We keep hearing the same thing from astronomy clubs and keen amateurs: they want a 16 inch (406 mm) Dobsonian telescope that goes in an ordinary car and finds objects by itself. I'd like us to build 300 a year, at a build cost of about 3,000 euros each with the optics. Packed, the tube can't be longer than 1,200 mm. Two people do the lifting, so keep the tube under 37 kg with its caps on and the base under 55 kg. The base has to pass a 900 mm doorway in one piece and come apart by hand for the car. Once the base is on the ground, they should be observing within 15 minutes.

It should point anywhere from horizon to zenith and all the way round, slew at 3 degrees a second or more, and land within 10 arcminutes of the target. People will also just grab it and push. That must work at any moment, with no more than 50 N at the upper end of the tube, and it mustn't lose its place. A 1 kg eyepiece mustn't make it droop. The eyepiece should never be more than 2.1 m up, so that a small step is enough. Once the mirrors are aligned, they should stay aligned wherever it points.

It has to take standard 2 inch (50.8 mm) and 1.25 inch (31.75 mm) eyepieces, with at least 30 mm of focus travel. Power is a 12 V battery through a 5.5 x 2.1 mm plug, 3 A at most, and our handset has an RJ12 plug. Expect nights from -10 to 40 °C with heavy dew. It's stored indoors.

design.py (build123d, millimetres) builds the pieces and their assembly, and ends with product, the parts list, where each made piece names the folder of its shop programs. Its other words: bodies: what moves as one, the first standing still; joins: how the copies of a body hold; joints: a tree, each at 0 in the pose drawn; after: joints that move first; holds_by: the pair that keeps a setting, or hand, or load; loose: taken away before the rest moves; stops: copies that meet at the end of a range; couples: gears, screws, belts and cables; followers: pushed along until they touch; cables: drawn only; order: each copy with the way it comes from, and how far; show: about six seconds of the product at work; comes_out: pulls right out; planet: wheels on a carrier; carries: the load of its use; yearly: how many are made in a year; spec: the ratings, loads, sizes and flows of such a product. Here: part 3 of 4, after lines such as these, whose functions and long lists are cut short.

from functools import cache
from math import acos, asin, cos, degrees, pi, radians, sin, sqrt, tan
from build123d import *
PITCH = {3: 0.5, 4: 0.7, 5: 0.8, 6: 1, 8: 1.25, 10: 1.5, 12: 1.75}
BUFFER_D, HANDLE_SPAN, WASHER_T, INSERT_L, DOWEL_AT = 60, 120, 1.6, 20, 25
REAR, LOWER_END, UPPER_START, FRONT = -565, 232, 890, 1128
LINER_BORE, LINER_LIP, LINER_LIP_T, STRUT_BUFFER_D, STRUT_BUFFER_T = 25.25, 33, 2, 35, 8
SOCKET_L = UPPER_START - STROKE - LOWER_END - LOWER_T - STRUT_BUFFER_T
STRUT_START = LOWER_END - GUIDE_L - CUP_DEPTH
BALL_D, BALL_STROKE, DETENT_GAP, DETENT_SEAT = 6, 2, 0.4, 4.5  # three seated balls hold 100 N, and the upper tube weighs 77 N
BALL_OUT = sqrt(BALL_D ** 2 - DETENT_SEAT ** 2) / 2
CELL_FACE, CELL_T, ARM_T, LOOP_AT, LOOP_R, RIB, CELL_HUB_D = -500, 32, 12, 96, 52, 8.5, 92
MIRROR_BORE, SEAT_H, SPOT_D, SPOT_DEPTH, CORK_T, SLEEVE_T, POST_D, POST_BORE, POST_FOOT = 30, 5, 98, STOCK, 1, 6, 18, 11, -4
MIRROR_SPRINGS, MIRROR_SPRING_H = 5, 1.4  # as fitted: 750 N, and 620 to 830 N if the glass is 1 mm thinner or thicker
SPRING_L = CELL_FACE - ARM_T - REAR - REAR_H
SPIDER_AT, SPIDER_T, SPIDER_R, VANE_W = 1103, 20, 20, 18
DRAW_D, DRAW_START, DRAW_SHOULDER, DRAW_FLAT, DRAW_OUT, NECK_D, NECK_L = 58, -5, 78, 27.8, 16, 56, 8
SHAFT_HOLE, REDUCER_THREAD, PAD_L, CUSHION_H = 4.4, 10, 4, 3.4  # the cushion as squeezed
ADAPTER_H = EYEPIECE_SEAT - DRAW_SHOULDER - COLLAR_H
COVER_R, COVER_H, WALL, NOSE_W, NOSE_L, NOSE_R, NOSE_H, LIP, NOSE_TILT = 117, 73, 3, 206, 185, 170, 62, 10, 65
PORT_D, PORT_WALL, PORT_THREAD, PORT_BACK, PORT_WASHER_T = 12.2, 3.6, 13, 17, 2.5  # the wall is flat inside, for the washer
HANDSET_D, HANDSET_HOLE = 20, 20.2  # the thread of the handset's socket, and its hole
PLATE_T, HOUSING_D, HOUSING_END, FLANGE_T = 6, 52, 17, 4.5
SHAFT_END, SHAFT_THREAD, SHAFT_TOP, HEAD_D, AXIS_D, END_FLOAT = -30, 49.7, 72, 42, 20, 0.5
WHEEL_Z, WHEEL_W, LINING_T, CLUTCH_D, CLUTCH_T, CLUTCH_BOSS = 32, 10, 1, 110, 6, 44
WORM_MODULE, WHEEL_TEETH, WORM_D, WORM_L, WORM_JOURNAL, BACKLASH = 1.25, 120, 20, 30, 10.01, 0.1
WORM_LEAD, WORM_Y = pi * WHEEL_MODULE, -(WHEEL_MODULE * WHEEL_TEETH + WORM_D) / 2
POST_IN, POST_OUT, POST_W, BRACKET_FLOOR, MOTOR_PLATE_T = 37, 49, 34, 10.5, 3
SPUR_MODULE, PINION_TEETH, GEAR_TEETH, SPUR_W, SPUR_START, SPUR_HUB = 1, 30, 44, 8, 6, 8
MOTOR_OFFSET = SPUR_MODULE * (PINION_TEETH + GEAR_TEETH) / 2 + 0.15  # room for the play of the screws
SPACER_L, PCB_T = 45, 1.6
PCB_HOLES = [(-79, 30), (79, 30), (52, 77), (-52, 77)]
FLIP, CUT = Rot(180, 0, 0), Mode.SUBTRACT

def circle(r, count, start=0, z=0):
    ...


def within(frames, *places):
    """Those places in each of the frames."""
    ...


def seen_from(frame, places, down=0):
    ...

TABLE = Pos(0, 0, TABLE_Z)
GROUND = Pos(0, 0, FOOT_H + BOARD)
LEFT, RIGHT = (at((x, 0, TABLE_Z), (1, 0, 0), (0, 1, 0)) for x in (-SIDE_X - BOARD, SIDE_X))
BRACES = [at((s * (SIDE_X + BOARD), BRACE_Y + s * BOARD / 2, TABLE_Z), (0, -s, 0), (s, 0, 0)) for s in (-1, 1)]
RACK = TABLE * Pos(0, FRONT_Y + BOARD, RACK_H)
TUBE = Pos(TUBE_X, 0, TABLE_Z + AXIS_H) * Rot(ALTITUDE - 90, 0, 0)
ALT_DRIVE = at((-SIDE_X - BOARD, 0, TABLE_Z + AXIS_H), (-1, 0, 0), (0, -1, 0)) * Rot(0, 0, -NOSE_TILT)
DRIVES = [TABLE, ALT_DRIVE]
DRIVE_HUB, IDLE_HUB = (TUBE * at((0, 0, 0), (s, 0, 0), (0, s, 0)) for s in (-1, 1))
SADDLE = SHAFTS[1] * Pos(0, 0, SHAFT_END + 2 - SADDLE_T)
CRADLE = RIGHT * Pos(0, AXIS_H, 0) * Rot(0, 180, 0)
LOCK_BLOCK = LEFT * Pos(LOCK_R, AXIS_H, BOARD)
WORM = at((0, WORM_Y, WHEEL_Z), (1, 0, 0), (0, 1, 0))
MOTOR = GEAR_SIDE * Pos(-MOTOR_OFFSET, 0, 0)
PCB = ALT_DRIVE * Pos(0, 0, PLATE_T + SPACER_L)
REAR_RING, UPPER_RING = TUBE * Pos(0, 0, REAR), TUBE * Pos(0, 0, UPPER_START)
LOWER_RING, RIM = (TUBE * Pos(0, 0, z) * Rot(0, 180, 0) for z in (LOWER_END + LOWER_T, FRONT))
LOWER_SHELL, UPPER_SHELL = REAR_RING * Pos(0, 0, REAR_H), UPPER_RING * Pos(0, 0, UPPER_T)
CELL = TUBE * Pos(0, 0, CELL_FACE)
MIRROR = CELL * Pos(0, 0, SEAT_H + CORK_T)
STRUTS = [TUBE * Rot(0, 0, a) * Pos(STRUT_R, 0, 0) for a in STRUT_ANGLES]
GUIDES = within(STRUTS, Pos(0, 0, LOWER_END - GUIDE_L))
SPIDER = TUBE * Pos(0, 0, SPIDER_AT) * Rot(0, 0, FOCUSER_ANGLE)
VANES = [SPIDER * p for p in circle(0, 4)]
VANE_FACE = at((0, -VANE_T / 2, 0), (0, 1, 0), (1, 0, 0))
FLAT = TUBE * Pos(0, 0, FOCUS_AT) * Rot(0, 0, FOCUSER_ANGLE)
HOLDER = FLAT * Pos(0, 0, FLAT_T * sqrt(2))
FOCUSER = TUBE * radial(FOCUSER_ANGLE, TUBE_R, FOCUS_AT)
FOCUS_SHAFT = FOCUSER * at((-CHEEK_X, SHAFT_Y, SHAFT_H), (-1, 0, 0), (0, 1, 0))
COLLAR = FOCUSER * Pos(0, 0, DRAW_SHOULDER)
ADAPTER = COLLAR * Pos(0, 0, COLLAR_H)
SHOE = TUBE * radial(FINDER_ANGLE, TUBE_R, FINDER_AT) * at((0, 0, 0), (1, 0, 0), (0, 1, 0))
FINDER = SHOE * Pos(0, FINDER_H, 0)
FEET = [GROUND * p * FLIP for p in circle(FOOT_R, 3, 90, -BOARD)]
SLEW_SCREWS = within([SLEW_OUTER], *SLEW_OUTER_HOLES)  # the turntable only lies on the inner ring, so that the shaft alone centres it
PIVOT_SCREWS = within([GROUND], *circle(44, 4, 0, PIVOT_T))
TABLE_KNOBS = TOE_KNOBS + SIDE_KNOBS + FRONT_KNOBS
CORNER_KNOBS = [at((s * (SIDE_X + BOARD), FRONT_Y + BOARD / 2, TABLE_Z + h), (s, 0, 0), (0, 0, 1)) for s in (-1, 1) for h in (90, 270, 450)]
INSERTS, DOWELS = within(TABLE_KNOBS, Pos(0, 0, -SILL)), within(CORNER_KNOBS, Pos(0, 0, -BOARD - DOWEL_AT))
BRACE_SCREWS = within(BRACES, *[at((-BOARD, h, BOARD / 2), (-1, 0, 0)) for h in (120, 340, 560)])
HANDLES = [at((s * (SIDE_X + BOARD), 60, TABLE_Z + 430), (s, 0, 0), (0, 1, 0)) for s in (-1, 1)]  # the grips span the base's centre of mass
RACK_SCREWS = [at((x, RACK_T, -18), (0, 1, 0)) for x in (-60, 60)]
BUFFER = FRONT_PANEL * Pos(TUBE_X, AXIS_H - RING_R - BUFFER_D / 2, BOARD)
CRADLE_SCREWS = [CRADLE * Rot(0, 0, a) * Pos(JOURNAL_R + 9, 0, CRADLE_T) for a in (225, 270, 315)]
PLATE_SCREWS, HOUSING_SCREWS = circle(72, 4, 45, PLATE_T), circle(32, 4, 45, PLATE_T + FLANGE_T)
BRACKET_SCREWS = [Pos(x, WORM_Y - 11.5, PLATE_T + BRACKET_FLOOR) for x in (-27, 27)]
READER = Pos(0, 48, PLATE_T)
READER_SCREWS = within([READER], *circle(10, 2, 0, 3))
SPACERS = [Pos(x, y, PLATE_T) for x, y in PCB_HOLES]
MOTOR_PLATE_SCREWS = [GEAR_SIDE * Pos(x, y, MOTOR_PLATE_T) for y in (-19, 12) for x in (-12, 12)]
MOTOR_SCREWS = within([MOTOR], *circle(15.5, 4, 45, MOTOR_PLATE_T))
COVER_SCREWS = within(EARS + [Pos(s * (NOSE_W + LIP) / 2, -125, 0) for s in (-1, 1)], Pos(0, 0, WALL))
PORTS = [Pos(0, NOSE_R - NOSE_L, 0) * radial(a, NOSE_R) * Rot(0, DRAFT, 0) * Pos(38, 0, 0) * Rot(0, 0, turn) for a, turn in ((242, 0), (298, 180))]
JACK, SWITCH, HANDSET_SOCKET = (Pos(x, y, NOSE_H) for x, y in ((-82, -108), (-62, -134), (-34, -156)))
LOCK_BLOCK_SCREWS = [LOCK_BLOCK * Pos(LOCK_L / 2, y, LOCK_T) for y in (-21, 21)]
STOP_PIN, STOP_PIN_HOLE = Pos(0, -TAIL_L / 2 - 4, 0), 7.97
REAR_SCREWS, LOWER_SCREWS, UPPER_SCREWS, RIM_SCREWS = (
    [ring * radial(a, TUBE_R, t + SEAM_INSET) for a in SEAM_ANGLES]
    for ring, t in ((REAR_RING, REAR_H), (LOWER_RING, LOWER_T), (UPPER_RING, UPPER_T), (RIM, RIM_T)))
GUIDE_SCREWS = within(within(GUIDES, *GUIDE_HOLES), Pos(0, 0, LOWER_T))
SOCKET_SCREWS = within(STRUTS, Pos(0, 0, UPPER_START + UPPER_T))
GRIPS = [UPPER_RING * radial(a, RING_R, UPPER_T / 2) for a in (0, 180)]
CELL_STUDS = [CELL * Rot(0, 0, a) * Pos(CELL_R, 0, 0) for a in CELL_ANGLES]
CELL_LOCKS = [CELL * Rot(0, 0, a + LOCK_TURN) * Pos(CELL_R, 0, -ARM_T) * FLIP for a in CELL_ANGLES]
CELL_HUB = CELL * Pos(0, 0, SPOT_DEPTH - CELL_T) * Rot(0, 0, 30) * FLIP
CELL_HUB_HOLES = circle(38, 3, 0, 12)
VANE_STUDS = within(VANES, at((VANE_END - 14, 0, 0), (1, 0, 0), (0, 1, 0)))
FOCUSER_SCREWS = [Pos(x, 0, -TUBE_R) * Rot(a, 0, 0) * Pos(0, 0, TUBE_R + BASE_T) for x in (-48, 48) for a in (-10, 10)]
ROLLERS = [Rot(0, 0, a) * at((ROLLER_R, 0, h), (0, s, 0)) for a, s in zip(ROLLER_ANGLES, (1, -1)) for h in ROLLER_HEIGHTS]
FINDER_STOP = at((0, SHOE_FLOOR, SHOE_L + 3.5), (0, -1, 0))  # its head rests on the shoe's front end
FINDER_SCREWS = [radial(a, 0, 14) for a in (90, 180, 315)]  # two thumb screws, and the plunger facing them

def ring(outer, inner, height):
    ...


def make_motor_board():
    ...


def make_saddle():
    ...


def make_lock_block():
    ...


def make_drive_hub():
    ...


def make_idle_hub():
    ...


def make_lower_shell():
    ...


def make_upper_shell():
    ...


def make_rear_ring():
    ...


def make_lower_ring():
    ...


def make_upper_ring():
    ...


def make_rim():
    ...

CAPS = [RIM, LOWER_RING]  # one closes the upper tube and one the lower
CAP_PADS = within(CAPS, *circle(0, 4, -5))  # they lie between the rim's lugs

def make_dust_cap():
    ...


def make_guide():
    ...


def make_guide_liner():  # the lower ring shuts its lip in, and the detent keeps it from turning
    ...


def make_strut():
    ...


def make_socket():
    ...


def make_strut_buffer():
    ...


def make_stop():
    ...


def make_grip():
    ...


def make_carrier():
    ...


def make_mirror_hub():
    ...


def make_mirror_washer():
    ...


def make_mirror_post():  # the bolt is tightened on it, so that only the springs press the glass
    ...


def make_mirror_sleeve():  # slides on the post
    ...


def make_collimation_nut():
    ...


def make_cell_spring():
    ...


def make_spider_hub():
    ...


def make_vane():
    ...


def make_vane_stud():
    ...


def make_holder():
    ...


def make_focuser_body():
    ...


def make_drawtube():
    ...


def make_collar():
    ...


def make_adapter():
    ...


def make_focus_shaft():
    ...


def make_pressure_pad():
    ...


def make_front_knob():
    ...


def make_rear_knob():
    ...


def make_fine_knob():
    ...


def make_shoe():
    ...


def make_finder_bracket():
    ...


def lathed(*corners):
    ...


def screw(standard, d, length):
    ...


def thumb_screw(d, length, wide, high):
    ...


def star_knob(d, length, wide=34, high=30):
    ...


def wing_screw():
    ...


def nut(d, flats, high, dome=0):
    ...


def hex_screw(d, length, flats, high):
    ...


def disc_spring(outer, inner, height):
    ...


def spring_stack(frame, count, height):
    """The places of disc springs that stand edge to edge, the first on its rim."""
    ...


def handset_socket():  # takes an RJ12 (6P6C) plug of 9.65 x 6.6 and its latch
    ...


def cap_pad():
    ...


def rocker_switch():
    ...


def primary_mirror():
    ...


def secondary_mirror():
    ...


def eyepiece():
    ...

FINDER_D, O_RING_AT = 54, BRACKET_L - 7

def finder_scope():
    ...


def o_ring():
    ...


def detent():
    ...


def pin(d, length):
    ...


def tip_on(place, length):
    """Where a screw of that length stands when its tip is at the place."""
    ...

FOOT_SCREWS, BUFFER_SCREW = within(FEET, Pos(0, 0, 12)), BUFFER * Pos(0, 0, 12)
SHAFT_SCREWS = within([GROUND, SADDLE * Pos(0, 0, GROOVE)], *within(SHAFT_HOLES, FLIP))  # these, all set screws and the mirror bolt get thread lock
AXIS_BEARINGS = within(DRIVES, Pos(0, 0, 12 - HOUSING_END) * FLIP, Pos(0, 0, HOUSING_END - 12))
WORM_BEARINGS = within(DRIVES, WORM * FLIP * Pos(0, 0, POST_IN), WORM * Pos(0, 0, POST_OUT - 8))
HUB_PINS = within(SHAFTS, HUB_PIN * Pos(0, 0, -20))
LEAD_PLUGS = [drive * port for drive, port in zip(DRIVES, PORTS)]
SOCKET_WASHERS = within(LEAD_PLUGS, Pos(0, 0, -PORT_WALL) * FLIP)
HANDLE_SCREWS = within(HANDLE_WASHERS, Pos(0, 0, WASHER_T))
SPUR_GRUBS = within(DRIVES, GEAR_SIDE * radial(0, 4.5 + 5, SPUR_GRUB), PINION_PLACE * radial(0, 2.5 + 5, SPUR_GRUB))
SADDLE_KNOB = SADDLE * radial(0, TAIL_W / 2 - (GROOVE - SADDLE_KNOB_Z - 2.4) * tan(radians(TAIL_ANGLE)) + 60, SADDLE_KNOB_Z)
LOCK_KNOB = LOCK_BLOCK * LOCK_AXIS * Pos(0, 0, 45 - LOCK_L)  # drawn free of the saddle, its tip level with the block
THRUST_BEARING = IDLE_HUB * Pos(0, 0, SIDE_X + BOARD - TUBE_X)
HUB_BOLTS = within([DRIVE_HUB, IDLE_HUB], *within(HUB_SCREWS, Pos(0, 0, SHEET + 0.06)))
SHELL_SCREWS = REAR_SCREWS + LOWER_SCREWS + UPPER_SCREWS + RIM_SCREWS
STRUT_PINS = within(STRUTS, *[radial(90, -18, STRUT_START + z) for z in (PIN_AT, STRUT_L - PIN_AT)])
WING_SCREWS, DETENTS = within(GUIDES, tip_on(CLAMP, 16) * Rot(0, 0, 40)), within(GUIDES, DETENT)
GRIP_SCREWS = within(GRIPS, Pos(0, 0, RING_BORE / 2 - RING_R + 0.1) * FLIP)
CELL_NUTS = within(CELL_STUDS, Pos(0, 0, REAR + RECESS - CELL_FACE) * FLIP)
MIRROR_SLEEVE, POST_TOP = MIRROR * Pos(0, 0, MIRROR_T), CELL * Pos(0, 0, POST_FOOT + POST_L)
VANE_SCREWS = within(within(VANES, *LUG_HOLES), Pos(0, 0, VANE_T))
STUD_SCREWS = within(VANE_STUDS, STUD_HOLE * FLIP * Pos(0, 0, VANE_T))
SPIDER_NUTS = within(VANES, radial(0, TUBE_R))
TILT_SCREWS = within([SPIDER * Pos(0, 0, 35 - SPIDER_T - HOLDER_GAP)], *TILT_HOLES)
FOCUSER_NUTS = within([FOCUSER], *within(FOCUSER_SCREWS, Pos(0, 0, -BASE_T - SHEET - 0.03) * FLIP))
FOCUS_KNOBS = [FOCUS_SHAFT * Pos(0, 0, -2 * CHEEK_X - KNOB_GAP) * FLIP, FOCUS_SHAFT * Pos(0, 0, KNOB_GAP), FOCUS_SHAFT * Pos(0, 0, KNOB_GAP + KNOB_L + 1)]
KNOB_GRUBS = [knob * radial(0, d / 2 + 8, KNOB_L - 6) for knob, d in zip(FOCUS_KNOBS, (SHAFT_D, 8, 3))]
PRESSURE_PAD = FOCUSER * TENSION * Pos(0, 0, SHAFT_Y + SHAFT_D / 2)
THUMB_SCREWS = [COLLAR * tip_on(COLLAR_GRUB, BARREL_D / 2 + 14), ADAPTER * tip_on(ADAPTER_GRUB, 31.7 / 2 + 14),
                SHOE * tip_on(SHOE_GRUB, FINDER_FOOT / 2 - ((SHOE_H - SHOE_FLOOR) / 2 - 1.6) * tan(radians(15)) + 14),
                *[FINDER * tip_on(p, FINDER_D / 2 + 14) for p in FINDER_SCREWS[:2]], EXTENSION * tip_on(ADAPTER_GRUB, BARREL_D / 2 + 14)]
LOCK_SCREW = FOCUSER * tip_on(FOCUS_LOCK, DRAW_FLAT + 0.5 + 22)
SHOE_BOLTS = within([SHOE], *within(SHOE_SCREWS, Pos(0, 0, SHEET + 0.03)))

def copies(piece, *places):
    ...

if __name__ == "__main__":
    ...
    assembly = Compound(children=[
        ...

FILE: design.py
        PCB * make_motor_board(),  # Motor board-1
        *copies(screw("ISO7380", 3, 6), *[PCB * Pos(x, y, PCB_T) for x, y in PCB_HOLES]),  # Board screw
        ALT_DRIVE * JACK * lathed((0, -13), (6.5, -13), (6.5, -8), (8, -8), (8, 0), (10, 0), (10, 2), (5.7, 2), (5.7, -7), (0, -7)),  # Jack-1
        ALT_DRIVE * JACK * Pos(0, 0, -WALL) * FLIP * nut(8, 13, 4),  # Jack nut-1
        ALT_DRIVE * SWITCH * rocker_switch(),  # Switch-1
        ALT_DRIVE * HANDSET_SOCKET * handset_socket(),  # Handset socket-1
        ALT_DRIVE * HANDSET_SOCKET * Pos(0, 0, -WALL) * FLIP * nut(HANDSET_D, 26, 6),  # Handset nut-1

        *copies(ring(24, 13, PORT_WASHER_T), *SOCKET_WASHERS),  # Socket washer
        *copies(nut(12, 18, 6), *within(SOCKET_WASHERS, Pos(0, 0, PORT_WASHER_T))),  # Socket nut
        SADDLE * make_saddle(),  # Saddle-1
        SADDLE * STOP_PIN * pin(8, 20),  # Stop pin-1
        SADDLE_KNOB * star_knob(6, 60),  # Saddle knob-1
        LOCK_BLOCK * make_lock_block(),  # Lock block-1
        *copies(screw("WOOD", 5, 40), *LOCK_BLOCK_SCREWS),  # Lock block screw
        LOCK_KNOB * star_knob(8, 45, 32),  # Lock knob-1
        DRIVE_HUB * make_drive_hub(),  # Drive hub-1
        IDLE_HUB * make_idle_hub(),  # Idle hub-1
        *copies(screw("ISO7380", 6, 12), *HUB_BOLTS),  # Hub screw
        LOWER_SHELL * make_lower_shell(),  # Lower shell-1

        UPPER_SHELL * make_upper_shell(),  # Upper shell-1
        REAR_RING * make_rear_ring(),  # Rear ring-1
        LOWER_RING * make_lower_ring(),  # Lower ring-1
        UPPER_RING * make_upper_ring(),  # Upper ring-1
        RIM * make_rim(),  # Rim-1
        *copies(make_dust_cap(), *CAPS),  # Dust cap
        *copies(cap_pad(), *CAP_PADS),  # Cap pad
        *copies(screw("ISO7380", 4, 8), *SHELL_SCREWS),  # Shell screw
        *copies(make_guide(), *GUIDES),  # Guide
        *copies(make_guide_liner(), *GUIDES),  # Guide liner
        *copies(screw("ISO4762", 5, 25), *GUIDE_SCREWS),  # Guide screw
        *copies(wing_screw(), *WING_SCREWS),  # Wing screw
        *copies(detent(), *within(DETENTS, Pos(0, 0, DETENT_GAP))),  # Detent
        *copies(Sphere(BALL_D / 2), *within(DETENTS, Pos(0, 0, BALL_OUT))),  # Detent ball
        *copies(make_strut(), *within(STRUTS, Pos(0, 0, STRUT_START))),  # Strut
        *copies(make_socket(), *within(STRUTS, Pos(0, 0, UPPER_START - SOCKET_L))),  # Socket
        *copies(make_strut_buffer(), *within(STRUTS, Pos(0, 0, UPPER_START - SOCKET_L - STRUT_BUFFER_T))),  # Strut buffer
        *copies(screw("ISO4762", 6, 25), *SOCKET_SCREWS),  # Socket screw
        *copies(make_stop(), *within(GUIDES, FLIP)),  # Stop
        *copies(pin(4, 36), *STRUT_PINS),  # Strut pin
        *copies(make_grip(), *GRIPS),  # Grip
        *copies(screw("ISO7380", 5, 30), *GRIP_SCREWS),  # Grip screw
        CELL * make_carrier(),  # Carrier-1
        CELL_HUB * make_mirror_hub(),  # Mirror hub-1
        *copies(screw("ISO7380", 4, 20), *within([CELL_HUB], *CELL_HUB_HOLES)),  # Mirror hub screw
        CELL * Pos(0, 0, SEAT_H) * make_mirror_washer(),  # Mirror washer-1
        MIRROR * primary_mirror(),  # Primary mirror-1
        MIRROR_SLEEVE * make_mirror_sleeve(),  # Mirror sleeve-1
        CELL * Pos(0, 0, POST_FOOT) * make_mirror_post(),  # Mirror post-1
        *copies(disc_spring(35.5, 18.3, MIRROR_SPRING_H), *spring_stack(MIRROR_SLEEVE * Pos(0, 0, SLEEVE_T), MIRROR_SPRINGS, MIRROR_SPRING_H)),  # Mirror spring
        POST_TOP * ring(30, 10.5, 2.5),  # Mirror bolt washer-1
        POST_TOP * Pos(0, 0, 2.5) * screw("ISO4762", 10, 120),  # Mirror bolt-1
        *copies(hex_screw(6, 60, 10, 4), *CELL_STUDS),  # Cell stud
        *copies(make_cell_spring(), *within(CELL_STUDS, Pos(0, 0, -ARM_T - SPRING_L))),  # Cell spring
        *copies(make_collimation_nut(), *CELL_NUTS),  # Collimation nut
        *copies(thumb_screw(5, 35, 9, 16), *[tip_on(p, 35) for p in CELL_LOCKS]),  # Cell lock screw
        SPIDER * make_spider_hub(),  # Spider hub-1
        *copies(make_vane(), *within(VANES, VANE_FACE)),  # Vane
        *copies(screw("ISO7380", 3, 6), *VANE_SCREWS),  # Vane screw
        *copies(make_vane_stud(), *VANE_STUDS),  # Vane stud
        *copies(screw("ISO7380", 3, 5), *STUD_SCREWS),  # Stud screw
        *copies(nut(5, 8, 4, 10), *SPIDER_NUTS),  # Spider nut
        HOLDER * make_holder(),  # Holder-1
        FLAT * secondary_mirror(),  # Secondary mirror-1
        SPIDER * Pos(0, 0, SPIDER_T / 2) * screw("ISO4762", 6, 45),  # Holder screw-1
        *copies(hex_screw(4, 35, 7, 2.8), *TILT_SCREWS),  # Tilt screw
        FOCUSER * make_focuser_body(),  # Focuser body-1
        *copies(screw("ISO7380", 4, 16), *within([FOCUSER], *FOCUSER_SCREWS)),  # Focuser screw
        *copies(nut(4, 7, 3.2), *FOCUSER_NUTS),  # Focuser nut
        *copies(ring(7, 3, 3), *within([FOCUSER], *within(ROLLERS, Pos(0, 0, -1.5)))),  # Roller
        *copies(pin(3, 20), *within([FOCUSER], *within(ROLLERS, Pos(0, 0, -8)))),  # Roller pin
        FOCUSER * make_drawtube(),  # Drawtube-1
        COLLAR * make_collar(),  # Collar-1
        ADAPTER * make_adapter(),  # Adapter-1
        ADAPTER * Pos(0, 0, ADAPTER_H) * eyepiece(),  # Eyepiece-1
        FOCUS_SHAFT * Pos(0, 0, 3) * make_focus_shaft(),  # Focus shaft-1
        FOCUS_SHAFT * lathed((8.1, -REDUCER_THREAD), (12, -REDUCER_THREAD), (12, 0), (22, 0), (22, 7), (8.1, 7)),  # Reducer case-1
        FOCUS_SHAFT * lathed((3.975, -REDUCER_THREAD), (8, -REDUCER_THREAD), (8, 19), (3.05, 19), (3.05, 9), (5.05, 9), (5.05, 6), (0, 6), (0, 3), (3.975, 3)),  # Reducer sleeve-1
        FOCUS_SHAFT * lathed((0, 6.02), (5, 6.02), (5, 8.98), (3, 8.98), (3, 37), (0, 37)),  # Reducer spindle-1
        FOCUS_KNOBS[0] * make_front_knob(),  # Front knob-1
        FOCUS_KNOBS[1] * make_rear_knob(),  # Rear knob-1
        FOCUS_KNOBS[2] * make_fine_knob(),  # Fine knob-1
        *copies(screw("ISO4026", 3, 8), *KNOB_GRUBS),  # Knob set screw
        PRESSURE_PAD * make_pressure_pad(),  # Pressure pad-1
        PRESSURE_PAD * Pos(0, 0, PAD_L) * lathed((0, 0), (6, 0), (6, 4), (0, 4)),  # Cushion-1
        tip_on(PRESSURE_PAD, PAD_L + CUSHION_H + 10) * screw("ISO4026", 8, 10),  # Pressure screw-1
        LOCK_SCREW * thumb_screw(4, 22, 10, 6),  # Focus lock screw-1
        *copies(thumb_screw(4, 14, 9, 6), *THUMB_SCREWS),  # Thumb screw
        SHOE * make_shoe(),  # Shoe-1
        *copies(screw("ISO7380", 4, 8), *SHOE_BOLTS),  # Shoe screw
        SHOE * make_finder_bracket(),  # Finder bracket-1
        SHOE * FINDER_STOP * screw("ISO4762", 4, 10),  # Finder stop-1
        FINDER * finder_scope(),  # Finder-1
        FINDER * Pos(0, 0, O_RING_AT) * o_ring(),  # Finder ring-1
        FINDER * FINDER_SCREWS[2] * Pos(0, 0, FINDER_D / 2) * lathed((0, 0), (3.5, 0, 1.6), (3.5, 2.5), (6, 2.5), (6, 22), (0, 22)),  # Finder plunger-1
    ])


def way(place, direction=(0, 0, 1)):
    return [round(v, 6) for v in (place * Pos(*direction)).position - place.position]


def spot(place, *point):
    return [round(v, 3) for v in (place * Pos(*point or (0, 0, 0))).position]


def put(name, place=None, travel=100, direction=(0, 0, 1)):
    return {"put": name.split(", "), **({"from": way(place, direction), "travel": travel} if place else {})}


def each(name, places, travel=70, first=1, direction=(0, 0, 1)):
    return [put(f"{name}-{k}", place, travel, direction) for k, place in enumerate(places, first)]


def group(name, steps, place, travel, direction=(0, 0, 1)):
    return [{"group": name, "steps": steps}, put("@" + name, place, travel, direction)]


def names(steps):
    return [n for step in steps for n in (names(step["steps"]) if "steps" in step else step["put"]) if n[0] != "@"]


def some(name, first, last):
    return [f"{name}-{k}" for k in range(first, last + 1)]


BACK = (0, 0, -1)
CLUTCH_SPRINGS = {1: some("Azimuth spring", 1, 2), 2: some("Disc spring", 1, 2)}


def bearing_steps(n):
    """Drive n's plate, housing and encoder reader go on their board."""
    drive = DRIVES[n - 1]
    rings = [put(f"Axis bearing outer-{k}, Axis bearing inner-{k}", AXIS_BEARINGS[k - 1], 30) for k in (2 * n - 1, 2 * n)]
    return [put(f"Drive plate-{n}", drive), *each("Plate screw", within([drive], *PLATE_SCREWS), first=4 * n - 3),
            *group(f"housing {n}", [put(f"Housing-{n}"), *rings], drive, 60), *each("Housing screw", within([drive], *HOUSING_SCREWS), first=4 * n - 3),
            put(f"Encoder reader-{n}", drive), *each("Reader screw", within([drive], *READER_SCREWS), first=2 * n - 1)]


def drive_steps(n):
    """Drive n's clutch and wheel go on the shaft, and its worm unit is greased and slid into mesh."""
    drive, a, b = DRIVES[n - 1], 2 * n - 1, 2 * n
    worm = drive * WORM
    rings = [put(f"Worm bearing outer-{k}, Worm bearing inner-{k}", WORM_BEARINGS[k - 1], 40) for k in (a, b)]
    unit = [put(f"Worm bracket-{n}"), put(f"Worm shim-{n}", worm, 130), *group(f"worm {n}", [put(f"Worm-{n}"), *rings], worm, 130),
            put(f"Motor plate-{n}", worm, 40), *each("Motor plate screw", within([drive], *MOTOR_PLATE_SCREWS), first=4 * n - 3),
            put(f"Motor-{n}, Motor shaft-{n}", worm, 130, BACK), *each("Motor screw", within([drive], *MOTOR_SCREWS), first=4 * n - 3),
            put(f"Pinion-{n}", worm, 40), put(f"Gear set screw-{b}", SPUR_GRUBS[b - 1], 20), put(f"Gear-{n}", worm, 40), put(f"Gear set screw-{a}", SPUR_GRUBS[a - 1], 20)]
    hub = [put(f"Clutch hub-{n}"), *each("Drive pin", [drive] * 2, 30, a), put(f"Encoder ring-{n}", drive, 30, BACK), put(f"Lining-{a}", drive, 30)]
    return [*group(f"clutch hub {n}", hub, drive, 80), put(f"Hub pin-{n}", HUB_PINS[n - 1], 90),
            *[put(name, drive) for name in (f"Worm wheel-{n}", f"Lining-{b}", f"Clutch plate-{n}", *CLUTCH_SPRINGS[n])],
            *group(f"worm unit {n}", unit, drive, 60, (0, -1, 0)), *each("Bracket screw", within([drive], *BRACKET_SCREWS), first=a)]


def cover_steps(n, name, sockets=()):
    drive, port = DRIVES[n - 1], LEAD_PLUGS[n - 1]
    return [*group(f"cover {n}", [put(name), put(f"Lead socket-{n}", port, 40), *[put(f"Socket {part}-{n}", port, 40, BACK) for part in ("washer", "nut")], *sockets], drive, 120),
            *each("Cover screw", within([drive], *COVER_SCREWS), 100, 4 * n - 3), put(f"Clutch knob-{n}", drive)]


def side_steps(n, panel, frame):
    """Side n gets its bands, its handle and its brace."""
    brace = [put(f"Brace-{n}"), put(f"Brace band-{n}", BRACES[n - 1], 60, (1, 1, 0))]
    return [put(panel), put(f"Side band-{n}", frame, 900, (0, 1, 0)), put(f"Hand band-{n}", frame, 40), put(f"Handle-{n}", HANDLES[n - 1]),
            *[step for name in ("Handle washer", "Handle screw") for step in each(name, HANDLE_SCREWS[2 * n - 2:2 * n], first=2 * n - 1)],
            *group(f"brace {n}", brace, BRACES[n - 1], 60, (1, 0, 0)), *each("Brace screw", BRACE_SCREWS[3 * n - 3:3 * n], first=3 * n - 2)]


def cap_steps(n):
    return group(f"cap {n}", [put(f"Dust cap-{n}"), *each("Cap pad", CAP_PADS[4 * n - 4:4 * n], 20, 4 * n - 3, (1, 0, 0))], TUBE, 40)

ground_steps = [
    put("Ground disc-1"), put("Disc band-1", GROUND, 40), put("Dust shield-1", GROUND, 30, BACK), *each("Foot", FEET), *each("Foot screw", FOOT_SCREWS),
    put("Turntable bearing outer-1, Turntable bearing inner-1", GROUND, 30), *each("Bearing screw", SLEW_SCREWS), put("Dust seal-1", GROUND, 30),
    *group("pivot", [put("Pivot flange-1"), put("Axis shaft-1", GROUND), *each("Shaft screw", SHAFT_SCREWS[:4])], GROUND, 30), *each("Pivot screw", PIVOT_SCREWS)]
table_steps = [put("Turntable-1"), put("Disc band-2", TABLE, 40), *each("Insert", INSERTS), *bearing_steps(1)]
saddle_steps = [put("Saddle-1"), put("Stop pin-1", SADDLE, 30, BACK), put("Axis shaft-2", SADDLE), *each("Shaft screw", SHAFT_SCREWS[4:], first=5)]
socket_steps = [put("Jack-1", ALT_DRIVE, 30), put("Jack nut-1", ALT_DRIVE, 70, BACK), put("Switch-1", ALT_DRIVE, 30),
                put("Handset socket-1", ALT_DRIVE, 30), put("Handset nut-1", ALT_DRIVE, 70, BACK)]
left_steps = [*side_steps(1, "Left panel-1", LEFT), *bearing_steps(2), *group("saddle", saddle_steps, ALT_DRIVE, 120, BACK),
              put("Lock block-1", LOCK_BLOCK), *each("Lock block screw", LOCK_BLOCK_SCREWS), put("Lock knob-1", LOCK_KNOB), *drive_steps(2),
              *each("Spacer", within([ALT_DRIVE], *SPACERS)), put("Motor board-1", PCB), *each("Board screw", [PCB] * 4), *cover_steps(2, "Altitude cover-1", socket_steps)]
right_steps = [*side_steps(2, "Right panel-1", RIGHT), put("Cradle-1", CRADLE), *each("Cradle screw", CRADLE_SCREWS), put("Friction disc-1", CRADLE)]
front_steps = [put("Front panel-1"), put("Front band-1", TABLE), *each("Cross dowel", DOWELS, 40, direction=(0, 1, 0)), put("Buffer-1", BUFFER), put("Buffer screw-1", BUFFER),
               put("Eyepiece rack-1", RACK, 30, (0, 1, 0)), *each("Rack screw", within([RACK], *RACK_SCREWS))]
rocker_steps = [*group("turntable", table_steps, TABLE, 130), *drive_steps(1), *cover_steps(1, "Azimuth cover-1"),
                *group("front", front_steps, TABLE, 100), *group("left side", left_steps, TABLE, 700), *group("right side", right_steps, TABLE, 700),
                *each("Corner knob", CORNER_KNOBS), *each("Table knob", TABLE_KNOBS, 62), *each("Lead plug", LEAD_PLUGS, 20),
                *group("extension", [put("Extension-1"), put("Thumb screw-6", THUMB_SCREWS[5], 20)], RACK, 40)]

cell_steps = [put("Carrier-1"), *each("Cell stud", CELL_STUDS), put("Mirror hub-1", CELL_HUB), *each("Mirror hub screw", [CELL_HUB] * 3),
              *[put(name, CELL, 150) for name in ("Mirror washer-1", "Primary mirror-1", "Mirror post-1", "Mirror sleeve-1",
                                                  *some("Mirror spring", 1, MIRROR_SPRINGS), "Mirror bolt washer-1", "Mirror bolt-1")],
              *each("Cell spring", CELL_NUTS), put("Rear ring-1", CELL, 120, BACK), *each("Collimation nut", CELL_NUTS), *each("Cell lock screw", CELL_LOCKS)]
guide_steps = [step for k in (1, 2, 3) for step in group(f"guide {k}", [put(f"Guide-{k}"), put(f"Guide liner-{k}", TUBE)], LOWER_RING, 70)]

lower_ring_steps = [put("Lower ring-1"), *guide_steps, *each("Guide screw", GUIDE_SCREWS), *cap_steps(2)]
lower_steps = [put("Lower shell-1"), put("Drive hub-1", DRIVE_HUB), put("Idle hub-1", IDLE_HUB), *each("Hub screw", HUB_BOLTS, 200),
               *group("mirror cell", cell_steps, TUBE, 160, BACK), *each("Shell screw", REAR_SCREWS)]
spider_steps = [put("Spider hub-1"), *each("Vane", VANES, 10, direction=(0, 1, 0)), *each("Vane screw", VANE_SCREWS, 30)]
focuser_steps = [put("Focuser body-1", FOCUSER), *each("Focuser screw", within([FOCUSER], *FOCUSER_SCREWS)), *each("Focuser nut", FOCUSER_NUTS, 20)]
roller_steps = [put("Focuser body-1"), *[step for k, place in enumerate(ROLLERS, 1) for step in (put(f"Roller-{k}", FOCUSER, 70), put(f"Roller pin-{k}", FOCUSER * place, 50))]]
focus_steps = [
    put("Drawtube-1", FOCUSER), *group("reducer", [put("Reducer case-1, Reducer sleeve-1, Reducer spindle-1"), put("Focus shaft-1", FOCUS_SHAFT, 110, BACK)], FOCUS_SHAFT, 110),
    *[put(name, knob, 30) for name, knob in zip(("Front knob-1", "Rear knob-1", "Fine knob-1"), FOCUS_KNOBS)], *each("Knob set screw", KNOB_GRUBS, 25),
    *[put(name, PRESSURE_PAD, 30) for name in ("Pressure pad-1", "Cushion-1", "Pressure screw-1")], put("Focus lock screw-1", LOCK_SCREW, 30),
    put("Collar-1", FOCUSER), put("Adapter-1", FOCUSER), put("Eyepiece-1", FOCUSER), *each("Thumb screw", THUMB_SCREWS[:2], 20)]
finder_steps = [put("Finder-1"), {**put("Finder ring-1"), "in_place": "opened"}, put("Finder bracket-1", SHOE, 130, BACK),
                *each("Thumb screw", THUMB_SCREWS[3:5], 20, 4), put("Finder plunger-1", FINDER * FINDER_SCREWS[2], 20), put("Finder stop-1", SHOE * FINDER_STOP, 20)]
strut_steps = [step for k in (1, 2, 3) for step in group(
    f"strut {k}", [put(f"Strut-{k}"), put(f"Strut buffer-{k}", TUBE, 40), put(f"Socket-{k}", TUBE, 40), put(f"Strut pin-{2 * k}", STRUT_PINS[2 * k - 1], 50)], TUBE, 30, BACK)]
upper_steps = [
    put("Upper shell-1"), put("Upper ring-1", TUBE, 40, BACK), put("Rim-1", TUBE, 40), *each("Shell screw", UPPER_SCREWS + RIM_SCREWS, first=17),
    *group("focuser", roller_steps, FOCUSER, 40), *focuser_steps[1:], *focus_steps, put("Shoe-1", SHOE, 30, (0, 1, 0)), *each("Shoe screw", SHOE_BOLTS, 30),
    *each("Vane stud", VANE_STUDS, 45, direction=BACK), *each("Spider nut", SPIDER_NUTS, 20),
    {"group": "spider", "steps": spider_steps}, {"put": ["@spider"], "turn": {"at": spot(SPIDER), "axis": way(TUBE), "angle": 5}, "from": way(TUBE, BACK), "travel": 260},
    *each("Stud screw", STUD_SCREWS, 20),
    *group("secondary", [put("Holder-1"), put("Secondary mirror-1", TUBE, 60, BACK)], TUBE, 230, BACK), put("Holder screw-1", TUBE), *each("Tilt screw", TILT_SCREWS),
    *group("finder", finder_steps, TUBE, 220), put("Thumb screw-3", THUMB_SCREWS[2], 20),
    *each("Grip", GRIPS), *each("Grip screw", GRIP_SCREWS, 40), *strut_steps, *each("Socket screw", SOCKET_SCREWS, 40)]
stop_steps = [*each("Stop", GUIDES, 40, direction=BACK), *[put(f"Strut pin-{k}", STRUT_PINS[k - 1], 50) for k in (1, 3, 5)]]
slide_steps = [*upper_steps, *group("lower ring", lower_ring_steps, TUBE, 160, BACK), *stop_steps, *each("Wing screw", WING_SCREWS, 30),  # the stops are pinned on the bench
               *[put(f"Detent-{k}, Detent ball-{k}", place, 30) for k, place in enumerate(DETENTS, 1)]]
tube_steps = [*lower_steps, *group("upper tube", slide_steps, TUBE, 130), *each("Shell screw", LOWER_SCREWS, first=9)]
mount_steps = [put("Saddle knob-1", SADDLE_KNOB), put("Thrust bearing-1", THRUST_BEARING), put("Tension knob-1", THRUST_BEARING)]


def on_shaft(n):
    return [f"{name}-{n}" for name in ("Clutch hub", "Hub pin", "Clutch plate", "Worm wheel", "Clutch knob", "Encoder ring")] + CLUTCH_SPRINGS[n] + [
        copy for name in ("Axis bearing inner", "Drive pin", "Lining") for copy in some(name, 2 * n - 1, 2 * n)]


bodies = {"ground": names(ground_steps) + on_shaft(1), "rocker": names(rocker_steps), "tube": names(tube_steps + saddle_steps + mount_steps) + on_shaft(2),
          "upper tube": names(upper_steps + stop_steps), "drawtube": ["Drawtube-1", "Collar-1", "Adapter-1", "Eyepiece-1", *some("Thumb screw", 1, 2)],
          "focus shaft": ["Focus shaft-1", "Reducer sleeve-1", "Front knob-1", "Rear knob-1", *some("Knob set screw", 1, 2)],
          "fine knob": ["Reducer spindle-1", "Fine knob-1", "Knob set screw-3"],
          "dust cap": names(cap_steps(1)), "lower cap": names(cap_steps(2)), **{f"detent {k}": [f"Detent ball-{k}"] for k in (1, 2, 3)}}
AXES = {1: "azimuth", 2: "altitude"}
for n, axis in AXES.items():
    bodies[f"{axis} worm"] = [f"Worm-{n}", f"Gear-{n}", f"Gear set screw-{2 * n - 1}", *some("Worm bearing inner", 2 * n - 1, 2 * n)]
    bodies[f"{axis} motor"] = [f"Motor shaft-{n}", f"Pinion-{n}", f"Gear set screw-{2 * n}"]
body_of = {**{copy: body for body, members in bodies.items() for copy in members}, **dict.fromkeys(bodies["ground"], "ground"), "Turntable bearing inner-1": "rocker"}


def cable(d, *points, finish="black rubber"):
    """A cable on the rocker, through points (place, x, y, z, direction)."""
    return {"d": d, "finish": finish, "through": [["rocker", spot(place, x, y, z), way(place, heading)] for place, x, y, z, heading in points]}


ON_BOARD, TO_BOARD = PLATE_T + SPACER_L + PCB_T, (0, 0, -1)
PLUGS = {"jack": (-76, 41), "switch": (-76, 50), "handset": (-60, 66), "encoder": (-42, 77), "azimuth": (44, 67), "motor": (64, 41)}  # pin 1 of the board's headers
OUTLET = (-0.707, 0.707, 0)


def wires(count, start, heading, plug, via):
    """Leads side by side from a part in the altitude drive to its header."""
    return [cable(1.2, (ALT_DRIVE, start[0] + 2 * k, *start[1:], heading), (ALT_DRIVE, via[0] + 2 * k, via[1], 55, (0, 1, 0.1)),
                  (ALT_DRIVE, PLUGS[plug][0] + 2 * k, PLUGS[plug][1] - 14, ON_BOARD + 10, (0, 1, 0)),
                  (ALT_DRIVE, PLUGS[plug][0] + 2 * k, PLUGS[plug][1], ON_BOARD, TO_BOARD), finish=colour)
            for k, colour in zip(range(count), ("red plastic", "black plastic"))]


cables = [  # the first is the lead between the drives, which is unplugged to take the rocker apart
    cable(5, (LEAD_PLUGS[1], -18, 18, 12, OUTLET), (TABLE, -424, 30, 525, (0, -0.3, -1)), (TABLE, -385, 10, 510, (1, 0, 0.4)),
          (TABLE, -296, -28, 597, (0, -1, 0)), (TABLE, -292, -130, 560, (0, -1, -1)), (TABLE, -296, -190, 430, (0, -0.1, -1)), (TABLE, -297, -200, 220, (0, 0, -1)), (TABLE, -275, -170, 135, (1, 0, -0.6)), (TABLE, -170, -185, 38, (1, 0, -0.5)), (LEAD_PLUGS[0], -18, 18, 12, (0.707, -0.707, 0))),
    *wires(2, spot(JACK, 0, 0, -13), (0, 1, -1), "jack", (-77, -40)),
    *wires(2, spot(SWITCH, -3, 0, -19), (-1, 1, 0), "switch", (-70, -40)),
    *wires(2, spot(HANDSET_SOCKET, 0, 0, -PORT_BACK), (0, 1, 0), "handset", (-55, -40)),
    *wires(2, (POST_OUT - 72, WORM_Y - MOTOR_OFFSET, WHEEL_Z + 10), (-1, 0, 1), "motor", (30, -50)),
    cable(3, (ALT_DRIVE * READER, 0, 6, 6, (0, 1, 0)), (ALT_DRIVE, -30, 92, 35, (0, 0, 1)), (ALT_DRIVE, -38, 86, 62, (0, -1, 0)), (ALT_DRIVE, *PLUGS["encoder"], ON_BOARD, TO_BOARD)),
    cable(4, (ALT_DRIVE, *spot(PORTS[1], 0, 0, -PORT_BACK), (0.2, 1, 0.2)), (ALT_DRIVE, 88, -90, 48, (0, 1, 0.1)), (ALT_DRIVE, 48, 50, 64, (-0.3, 1, 0)), (ALT_DRIVE, *PLUGS["azimuth"], ON_BOARD, TO_BOARD)),
    *[cable(1.2, (LEAD_PLUGS[0], 0, k, -PORT_BACK, BACK), (TABLE, POST_OUT - 72, WORM_Y - MOTOR_OFFSET, WHEEL_Z + 5 * k, (1, 0, 0)), finish=colour)
      for k, colour in ((1, "red plastic"), (-1, "black plastic"))],
    cable(3, (LEAD_PLUGS[0], 2, 0, -PORT_BACK, BACK), (TABLE, -90, 0, 14, (0, 1, 0)), (TABLE * READER, 0, 6, 6, (0, -1, 0)))]


def made(material, finish, pieces):
    return {name: {"folder": name.lower().replace(" ", "_"), "material": material, "finish": finish} for name in pieces.split(", ")}


def bought(name, finish=None, material=None, **more):
    return {"bought": name, **({"finish": finish} if finish else {}), **({"material": material} if material else {}), **more}


def thread(d, start, end, male=True, pitch=None, on=Pos()):
    return {"male": male, "d": d, "pitch": pitch or PITCH[d], "from": spot(on, 0, 0, start), "to": spot(on, 0, 0, end)}


def hand_screw(kind, d, length, finish, material="steel", **more):
    return bought(f"{kind} M{d}x{length}", finish, material, threads=[thread(d, 0, -length)], **more)


BLACK, WHITE, BRIGHT, DARK, BLACK_ZINC = "black plastic", "white paint", "aluminium", "#1c1c1c anodised", "#1c1c1c zinc flake"
GEAR_MOTOR, REDUCER = "DC gear motor 37 mm 12 V 7 W, 56:1, 130 rpm, 0.5 Nm, centre shaft, with encoder and suppression", "ball reduction drive 10:1 for a 4 mm shaft"
SLEWING = "aluminium turntable ball bearing 600 x 540 x 14, 250 kg"
PLUNGER, CLUTCH_SPRING = "ball spring plunger M10x23, ball 6, stroke 2, 24 to 45 N, with a nylon thread lock", "disc spring DIN 2093 B 25 x 12.2 x 0.9"
pieces = {
    **made("MDF", WHITE, "Ground disc, Turntable, Left panel, Right panel, Front panel, Brace"),
    **made("ABS", BLACK, "Disc band, Side band, Hand band, Front band, Brace band, Azimuth cover, Altitude cover, Dust cap, Dust shield"),
    **made("acetal (POM)", BLACK, "Cradle, Stop, Grip, Guide liner, Mirror sleeve, Pressure pad"), **made("rubber EPDM", "black rubber", "Strut buffer"),
    **made("felt", "black felt", "Friction disc"), **made("cork", "cork", "Lining, Mirror washer"),
    **made("stainless steel 303", "stainless steel", "Axis shaft, Focus shaft, Vane stud"), **made("alloy steel 42CrMo4", "nickel", "Worm"),  # as sold, quenched and tempered to 30 HRC
    **made("aluminium 5052-H32", BRIGHT, "Drive plate, Motor plate"), **made("aluminium 5052-H32", "#0c0c0c paint", "Lower shell, Upper shell, Eyepiece rack"),
    **made("aluminium 6061-T6", BRIGHT, "Pivot flange, Housing, Clutch hub, Clutch plate, Worm bracket, Saddle, Lock block, Mirror post, Drawtube, Front knob, Rear knob"),
    **made("aluminium 6061-T6", DARK, "Clutch knob, Guide, Strut, Socket, Spider hub, Holder, Collar, Adapter, Extension, Fine knob"),
    **made("aluminium 6061-T6", WHITE, "Mirror hub"), **made("aluminium 6063-T6", WHITE, "Shoe, Finder bracket"),
    **made("aluminium A356", WHITE, "Rear ring, Lower ring, Upper ring, Rim, Carrier, Focuser body"), **made("aluminium A356", "black paint", "Drive hub, Idle hub"),
    **made("steel DC01", "#0c0c0c paint", "Vane"), **made("stainless steel 304", "stainless steel", "Cell spring"),
    **made("brass C360", "brass", "Gear, Pinion"), **made("aluminium 7075-T6", DARK, "Worm wheel"),
    **made("brass C360", "chrome", "Collimation nut"), **made("FR4", "green", "Motor board"),
    **{name: bought(size, "stainless steel" if size[0] in "IWTD" else None) for size, users in {
        "WOOD 4x25": "Bearing screw, Pivot screw, Plate screw", "WOOD 4x30": "Foot screw, Cradle screw", "WOOD 5x30": "Buffer screw", "WOOD 5x40": "Lock block screw", "TAPPING 3.5x19": "Cover screw, Rack screw",
        "ISO4762 M4x10": "Housing screw, Finder stop", "ISO4762 M4x16": "Bracket screw", "ISO4017 M4x35": "Tilt screw", "ISO4762 M6x25": "Socket screw", "ISO4762 M5x25": "Guide screw",
        "ISO4762 M6x45": "Holder screw", "ISO4017 M6x60": "Cell stud", "ISO4762 M10x120": "Mirror bolt",
        "ISO7380 M3x5": "Stud screw", "ISO7380 M3x6": "Board screw, Vane screw", "ISO7380 M3x8": "Reader screw, Motor screw", "ISO7380 M4x8": "Shoe screw", "ISO7380 M4x10": "Motor plate screw",
        "ISO7380 M4x16": "Focuser screw", "ISO7380 M4x20": "Mirror hub screw", "ISO7380 M5x30": "Grip screw", "ISO7380 M6x12": "Hub screw",
        "ISO10642 M5x16": "Shaft screw", "ISO4026 M3x8": "Knob set screw", "ISO4026 M4x5": "Gear set screw", "ISO4026 M8x10": "Pressure screw",
        "ISO4032 M4": "Focuser nut", "DIN1587 M5": "Spider nut", "ISO4035 M8x1": "Jack nut", "ISO4035 M12x1": "Socket nut", "ISO7089 M12": "Socket washer",
        "ISO2338 3x20": "Roller pin", "ISO2338 5x16": "Drive pin", "ISO2338 8x20": "Stop pin", "BEARING 683": "Roller", "ORING 52x4": "Finder ring", "JACK 5.5x2.1": "Jack",
        "BEARING 6004": "Axis bearing outer, Axis bearing inner", "BEARING 6000": "Worm bearing outer, Worm bearing inner"}.items() for name in users.split(", ")},
    "Shell screw": bought("ISO7380 M4x8", BLACK_ZINC), "Brace screw": bought("WOOD 5x60", BLACK_ZINC), "Handle screw": bought("ISO7380 M6x35", BLACK_ZINC),
    "Handle washer": bought("large washer ISO 7093 M6", BLACK_ZINC, "steel"), "Mirror bolt washer": bought("large washer ISO 7093 M10", "stainless steel", "stainless steel"),
    "Insert": bought(f"screw-in insert for wood M6x{INSERT_L}", "zinc steel", "steel", threads=[thread(10, 0, -INSERT_L, pitch=-2.5), thread(6, 0, -INSERT_L, False)]),
    "Table knob": hand_screw("star knob screw", 6, 60, BLACK, grams=28), "Saddle knob": hand_screw("star knob screw", 6, 60, BLACK, grams=28),
    "Corner knob": hand_screw("star knob screw", 6, 60, BLACK, grams=28), "Tension knob": hand_screw("star knob screw", 8, 45, BLACK, grams=50),
    "Lock knob": hand_screw("small star knob screw", 8, 45, BLACK, grams=35),
    "Wing screw": hand_screw("nylon-tipped wing screw", 6, 16, "chrome"), "Cell lock screw": hand_screw("knurled thumb screw", 5, 35, "chrome"),

    "Thumb screw": hand_screw("knurled thumb screw", 4, 14, "chrome"), "Focus lock screw": hand_screw("knurled thumb screw", 4, 22, "chrome"),
    "Detent": bought(PLUNGER, BLACK_ZINC, "steel", threads=[thread(10, 23, 0)]), "Detent ball": bought(PLUNGER, "steel", "steel"),
    "Finder plunger": bought("finder spring pin M6x22, stroke 5", BLACK_ZINC, "steel", threads=[thread(6, 22, 2.5)]),
    "Turntable bearing outer": bought(SLEWING, BRIGHT, "aluminium", grams=680), "Turntable bearing inner": bought(SLEWING, BRIGHT, "aluminium", grams=640),
    "Dust seal": bought("self-adhesive felt strip 14 x 5, 1945 long", "black felt", "felt"),
    "Cross dowel": bought("cross dowel M6, 10 x 20", "zinc steel", "steel", threads=[thread(6, 5, -5, False)]),
    "Thrust bearing": bought("needle thrust bearing AXK 0821 with two washers AS 0821", "steel", "steel"),  # lets the tension knob turn with the tube; one piece
    "Cushion": bought("polyurethane spring 6 x 4, 90 Shore A", "black rubber", "TPU"),  # 150 N as fitted
    "Worm shim": bought("shim ring DIN 988 19x26x0.3", "steel", "steel"),  # in stock from 0.1 to 0.5 thick
    "Foot": bought("plastic foot 50 x 25", BLACK, "PP"), "Buffer": bought("rubber buffer 60 x 25", "black rubber", "rubber EPDM"),
    "Handle": bought("bow handle 120 mm, M6", BLACK, "PA6-GF30", threads=[thread(6, 0, 13, False, on=p) for p in circle(HANDLE_SPAN / 2, 2)]),
    "Hub pin": bought("spring pin ISO 8752 6x40", "stainless steel", "stainless steel"), "Strut pin": bought("spring pin ISO 8752 4x36", "blackened steel", "spring steel"),
    "Disc spring": bought(CLUTCH_SPRING, "blackened steel", "spring steel"), "Azimuth spring": bought(CLUTCH_SPRING, "blackened steel", "spring steel"),
    "Mirror spring": bought("disc spring DIN 2093 C 35.5 x 18.3 x 0.9", BLACK_ZINC, "spring steel"),
    "Cap pad": bought("self-adhesive EPDM sponge D strip 9 x 7.5, 38 long", "black rubber", "foam"),  # four hold a cap with about 15 N
    "Encoder ring": bought("reflective code ring 104 x 86, 2937 lines", "stainless steel", "stainless steel"),
    "Encoder reader": bought("reflective encoder read head 5 V", BLACK, "PC", grams=4),
    "Motor": bought(GEAR_MOTOR, "zinc steel", "steel", grams=190, threads=[thread(3, 0, -7, False, on=p) for p in seen_from(MOTOR, MOTOR_SCREWS, MOTOR_PLATE_T)]),
    "Motor shaft": bought(GEAR_MOTOR, "steel", "steel"),
    "Switch": bought("round rocker switch 20 mm, 12 V 6 A", BLACK, "PA6", grams=5),
    "Lead socket": bought("eight-pole panel socket M12x1, 2 A", "chrome", "brass", grams=10, threads=[thread(12, 0, -PORT_THREAD, pitch=1), thread(12, 7, 2, pitch=1)]),
    "Lead plug": bought("eight-pole right-angle plug M12x1, 2 A, moulded on its lead", BLACK, "PA6", grams=20, threads=[thread(12, 2, 7, False, 1)]),
    "Spacer": bought("hexagon spacer M3x45, male and female", "brass", "brass", threads=[thread(3, 0, -5), thread(3, SPACER_L, SPACER_L - 7, False)]),
    "Handset socket": bought("RJ12 (6P6C) panel socket M20x1.5, 1.5 A", BLACK, "PA6", grams=8, threads=[thread(HANDSET_D, 0, -PORT_THREAD, pitch=1.5)]),
    "Handset nut": bought("polyamide lock nut M20x1.5", BLACK, "PA6", grams=2, threads=[thread(HANDSET_D, 0, 6, False, 1.5)]),
    "Reducer case": bought(REDUCER, BRIGHT, "steel", threads=[thread(12, 0, -REDUCER_THREAD)]), "Reducer sleeve": bought(REDUCER, "steel", "steel"), "Reducer spindle": bought(REDUCER, "steel", "steel"),
    "Primary mirror": bought("conical parabolic mirror 406 mm f/4.4, aluminised borosilicate", "chrome", "glass", grams=10800, inside="black paint"),
    "Secondary mirror": bought("elliptical flat mirror 100 mm, aluminised", "chrome", "glass", grams=450),
    "Eyepiece": bought("eyepiece 25 mm, 1.25 inch barrel", "black paint", "aluminium", grams=120),
    "Finder": bought("finder scope 9x50", "black paint", "aluminium", grams=380)}
for name in ("Lower ring", "Upper ring", "Rim", "Drawtube"):
    pieces[name]["inside"] = "black paint"
pieces["Axis shaft"]["threads"], pieces["Clutch knob"]["threads"] = [thread(12, SHAFT_TOP, SHAFT_THREAD)], [thread(12, 0, 25, False)]
pieces["Drawtube"]["threads"] = [thread(NECK_D, DRAW_SHOULDER + NECK_L, DRAW_SHOULDER + 2, pitch=1)]
pieces["Collar"]["threads"] = [thread(NECK_D, 0, NECK_L, False, 1)]

X, GEARING = [1, 0, 0], -WHEEL_TEETH * GEAR_TEETH / PINION_TEETH
BALL_LOW = round(DETENT_GAP + BALL_D / 2 - BALL_STROKE - BALL_OUT, 2)
product = {
    "name": "Collapsible 406 mm Dobsonian telescope with motor drives",
    "yearly": 300,
    "pieces": pieces,
    "bodies": {body: [copy for copy in body_of if body_of[copy] == body] for body in bodies},
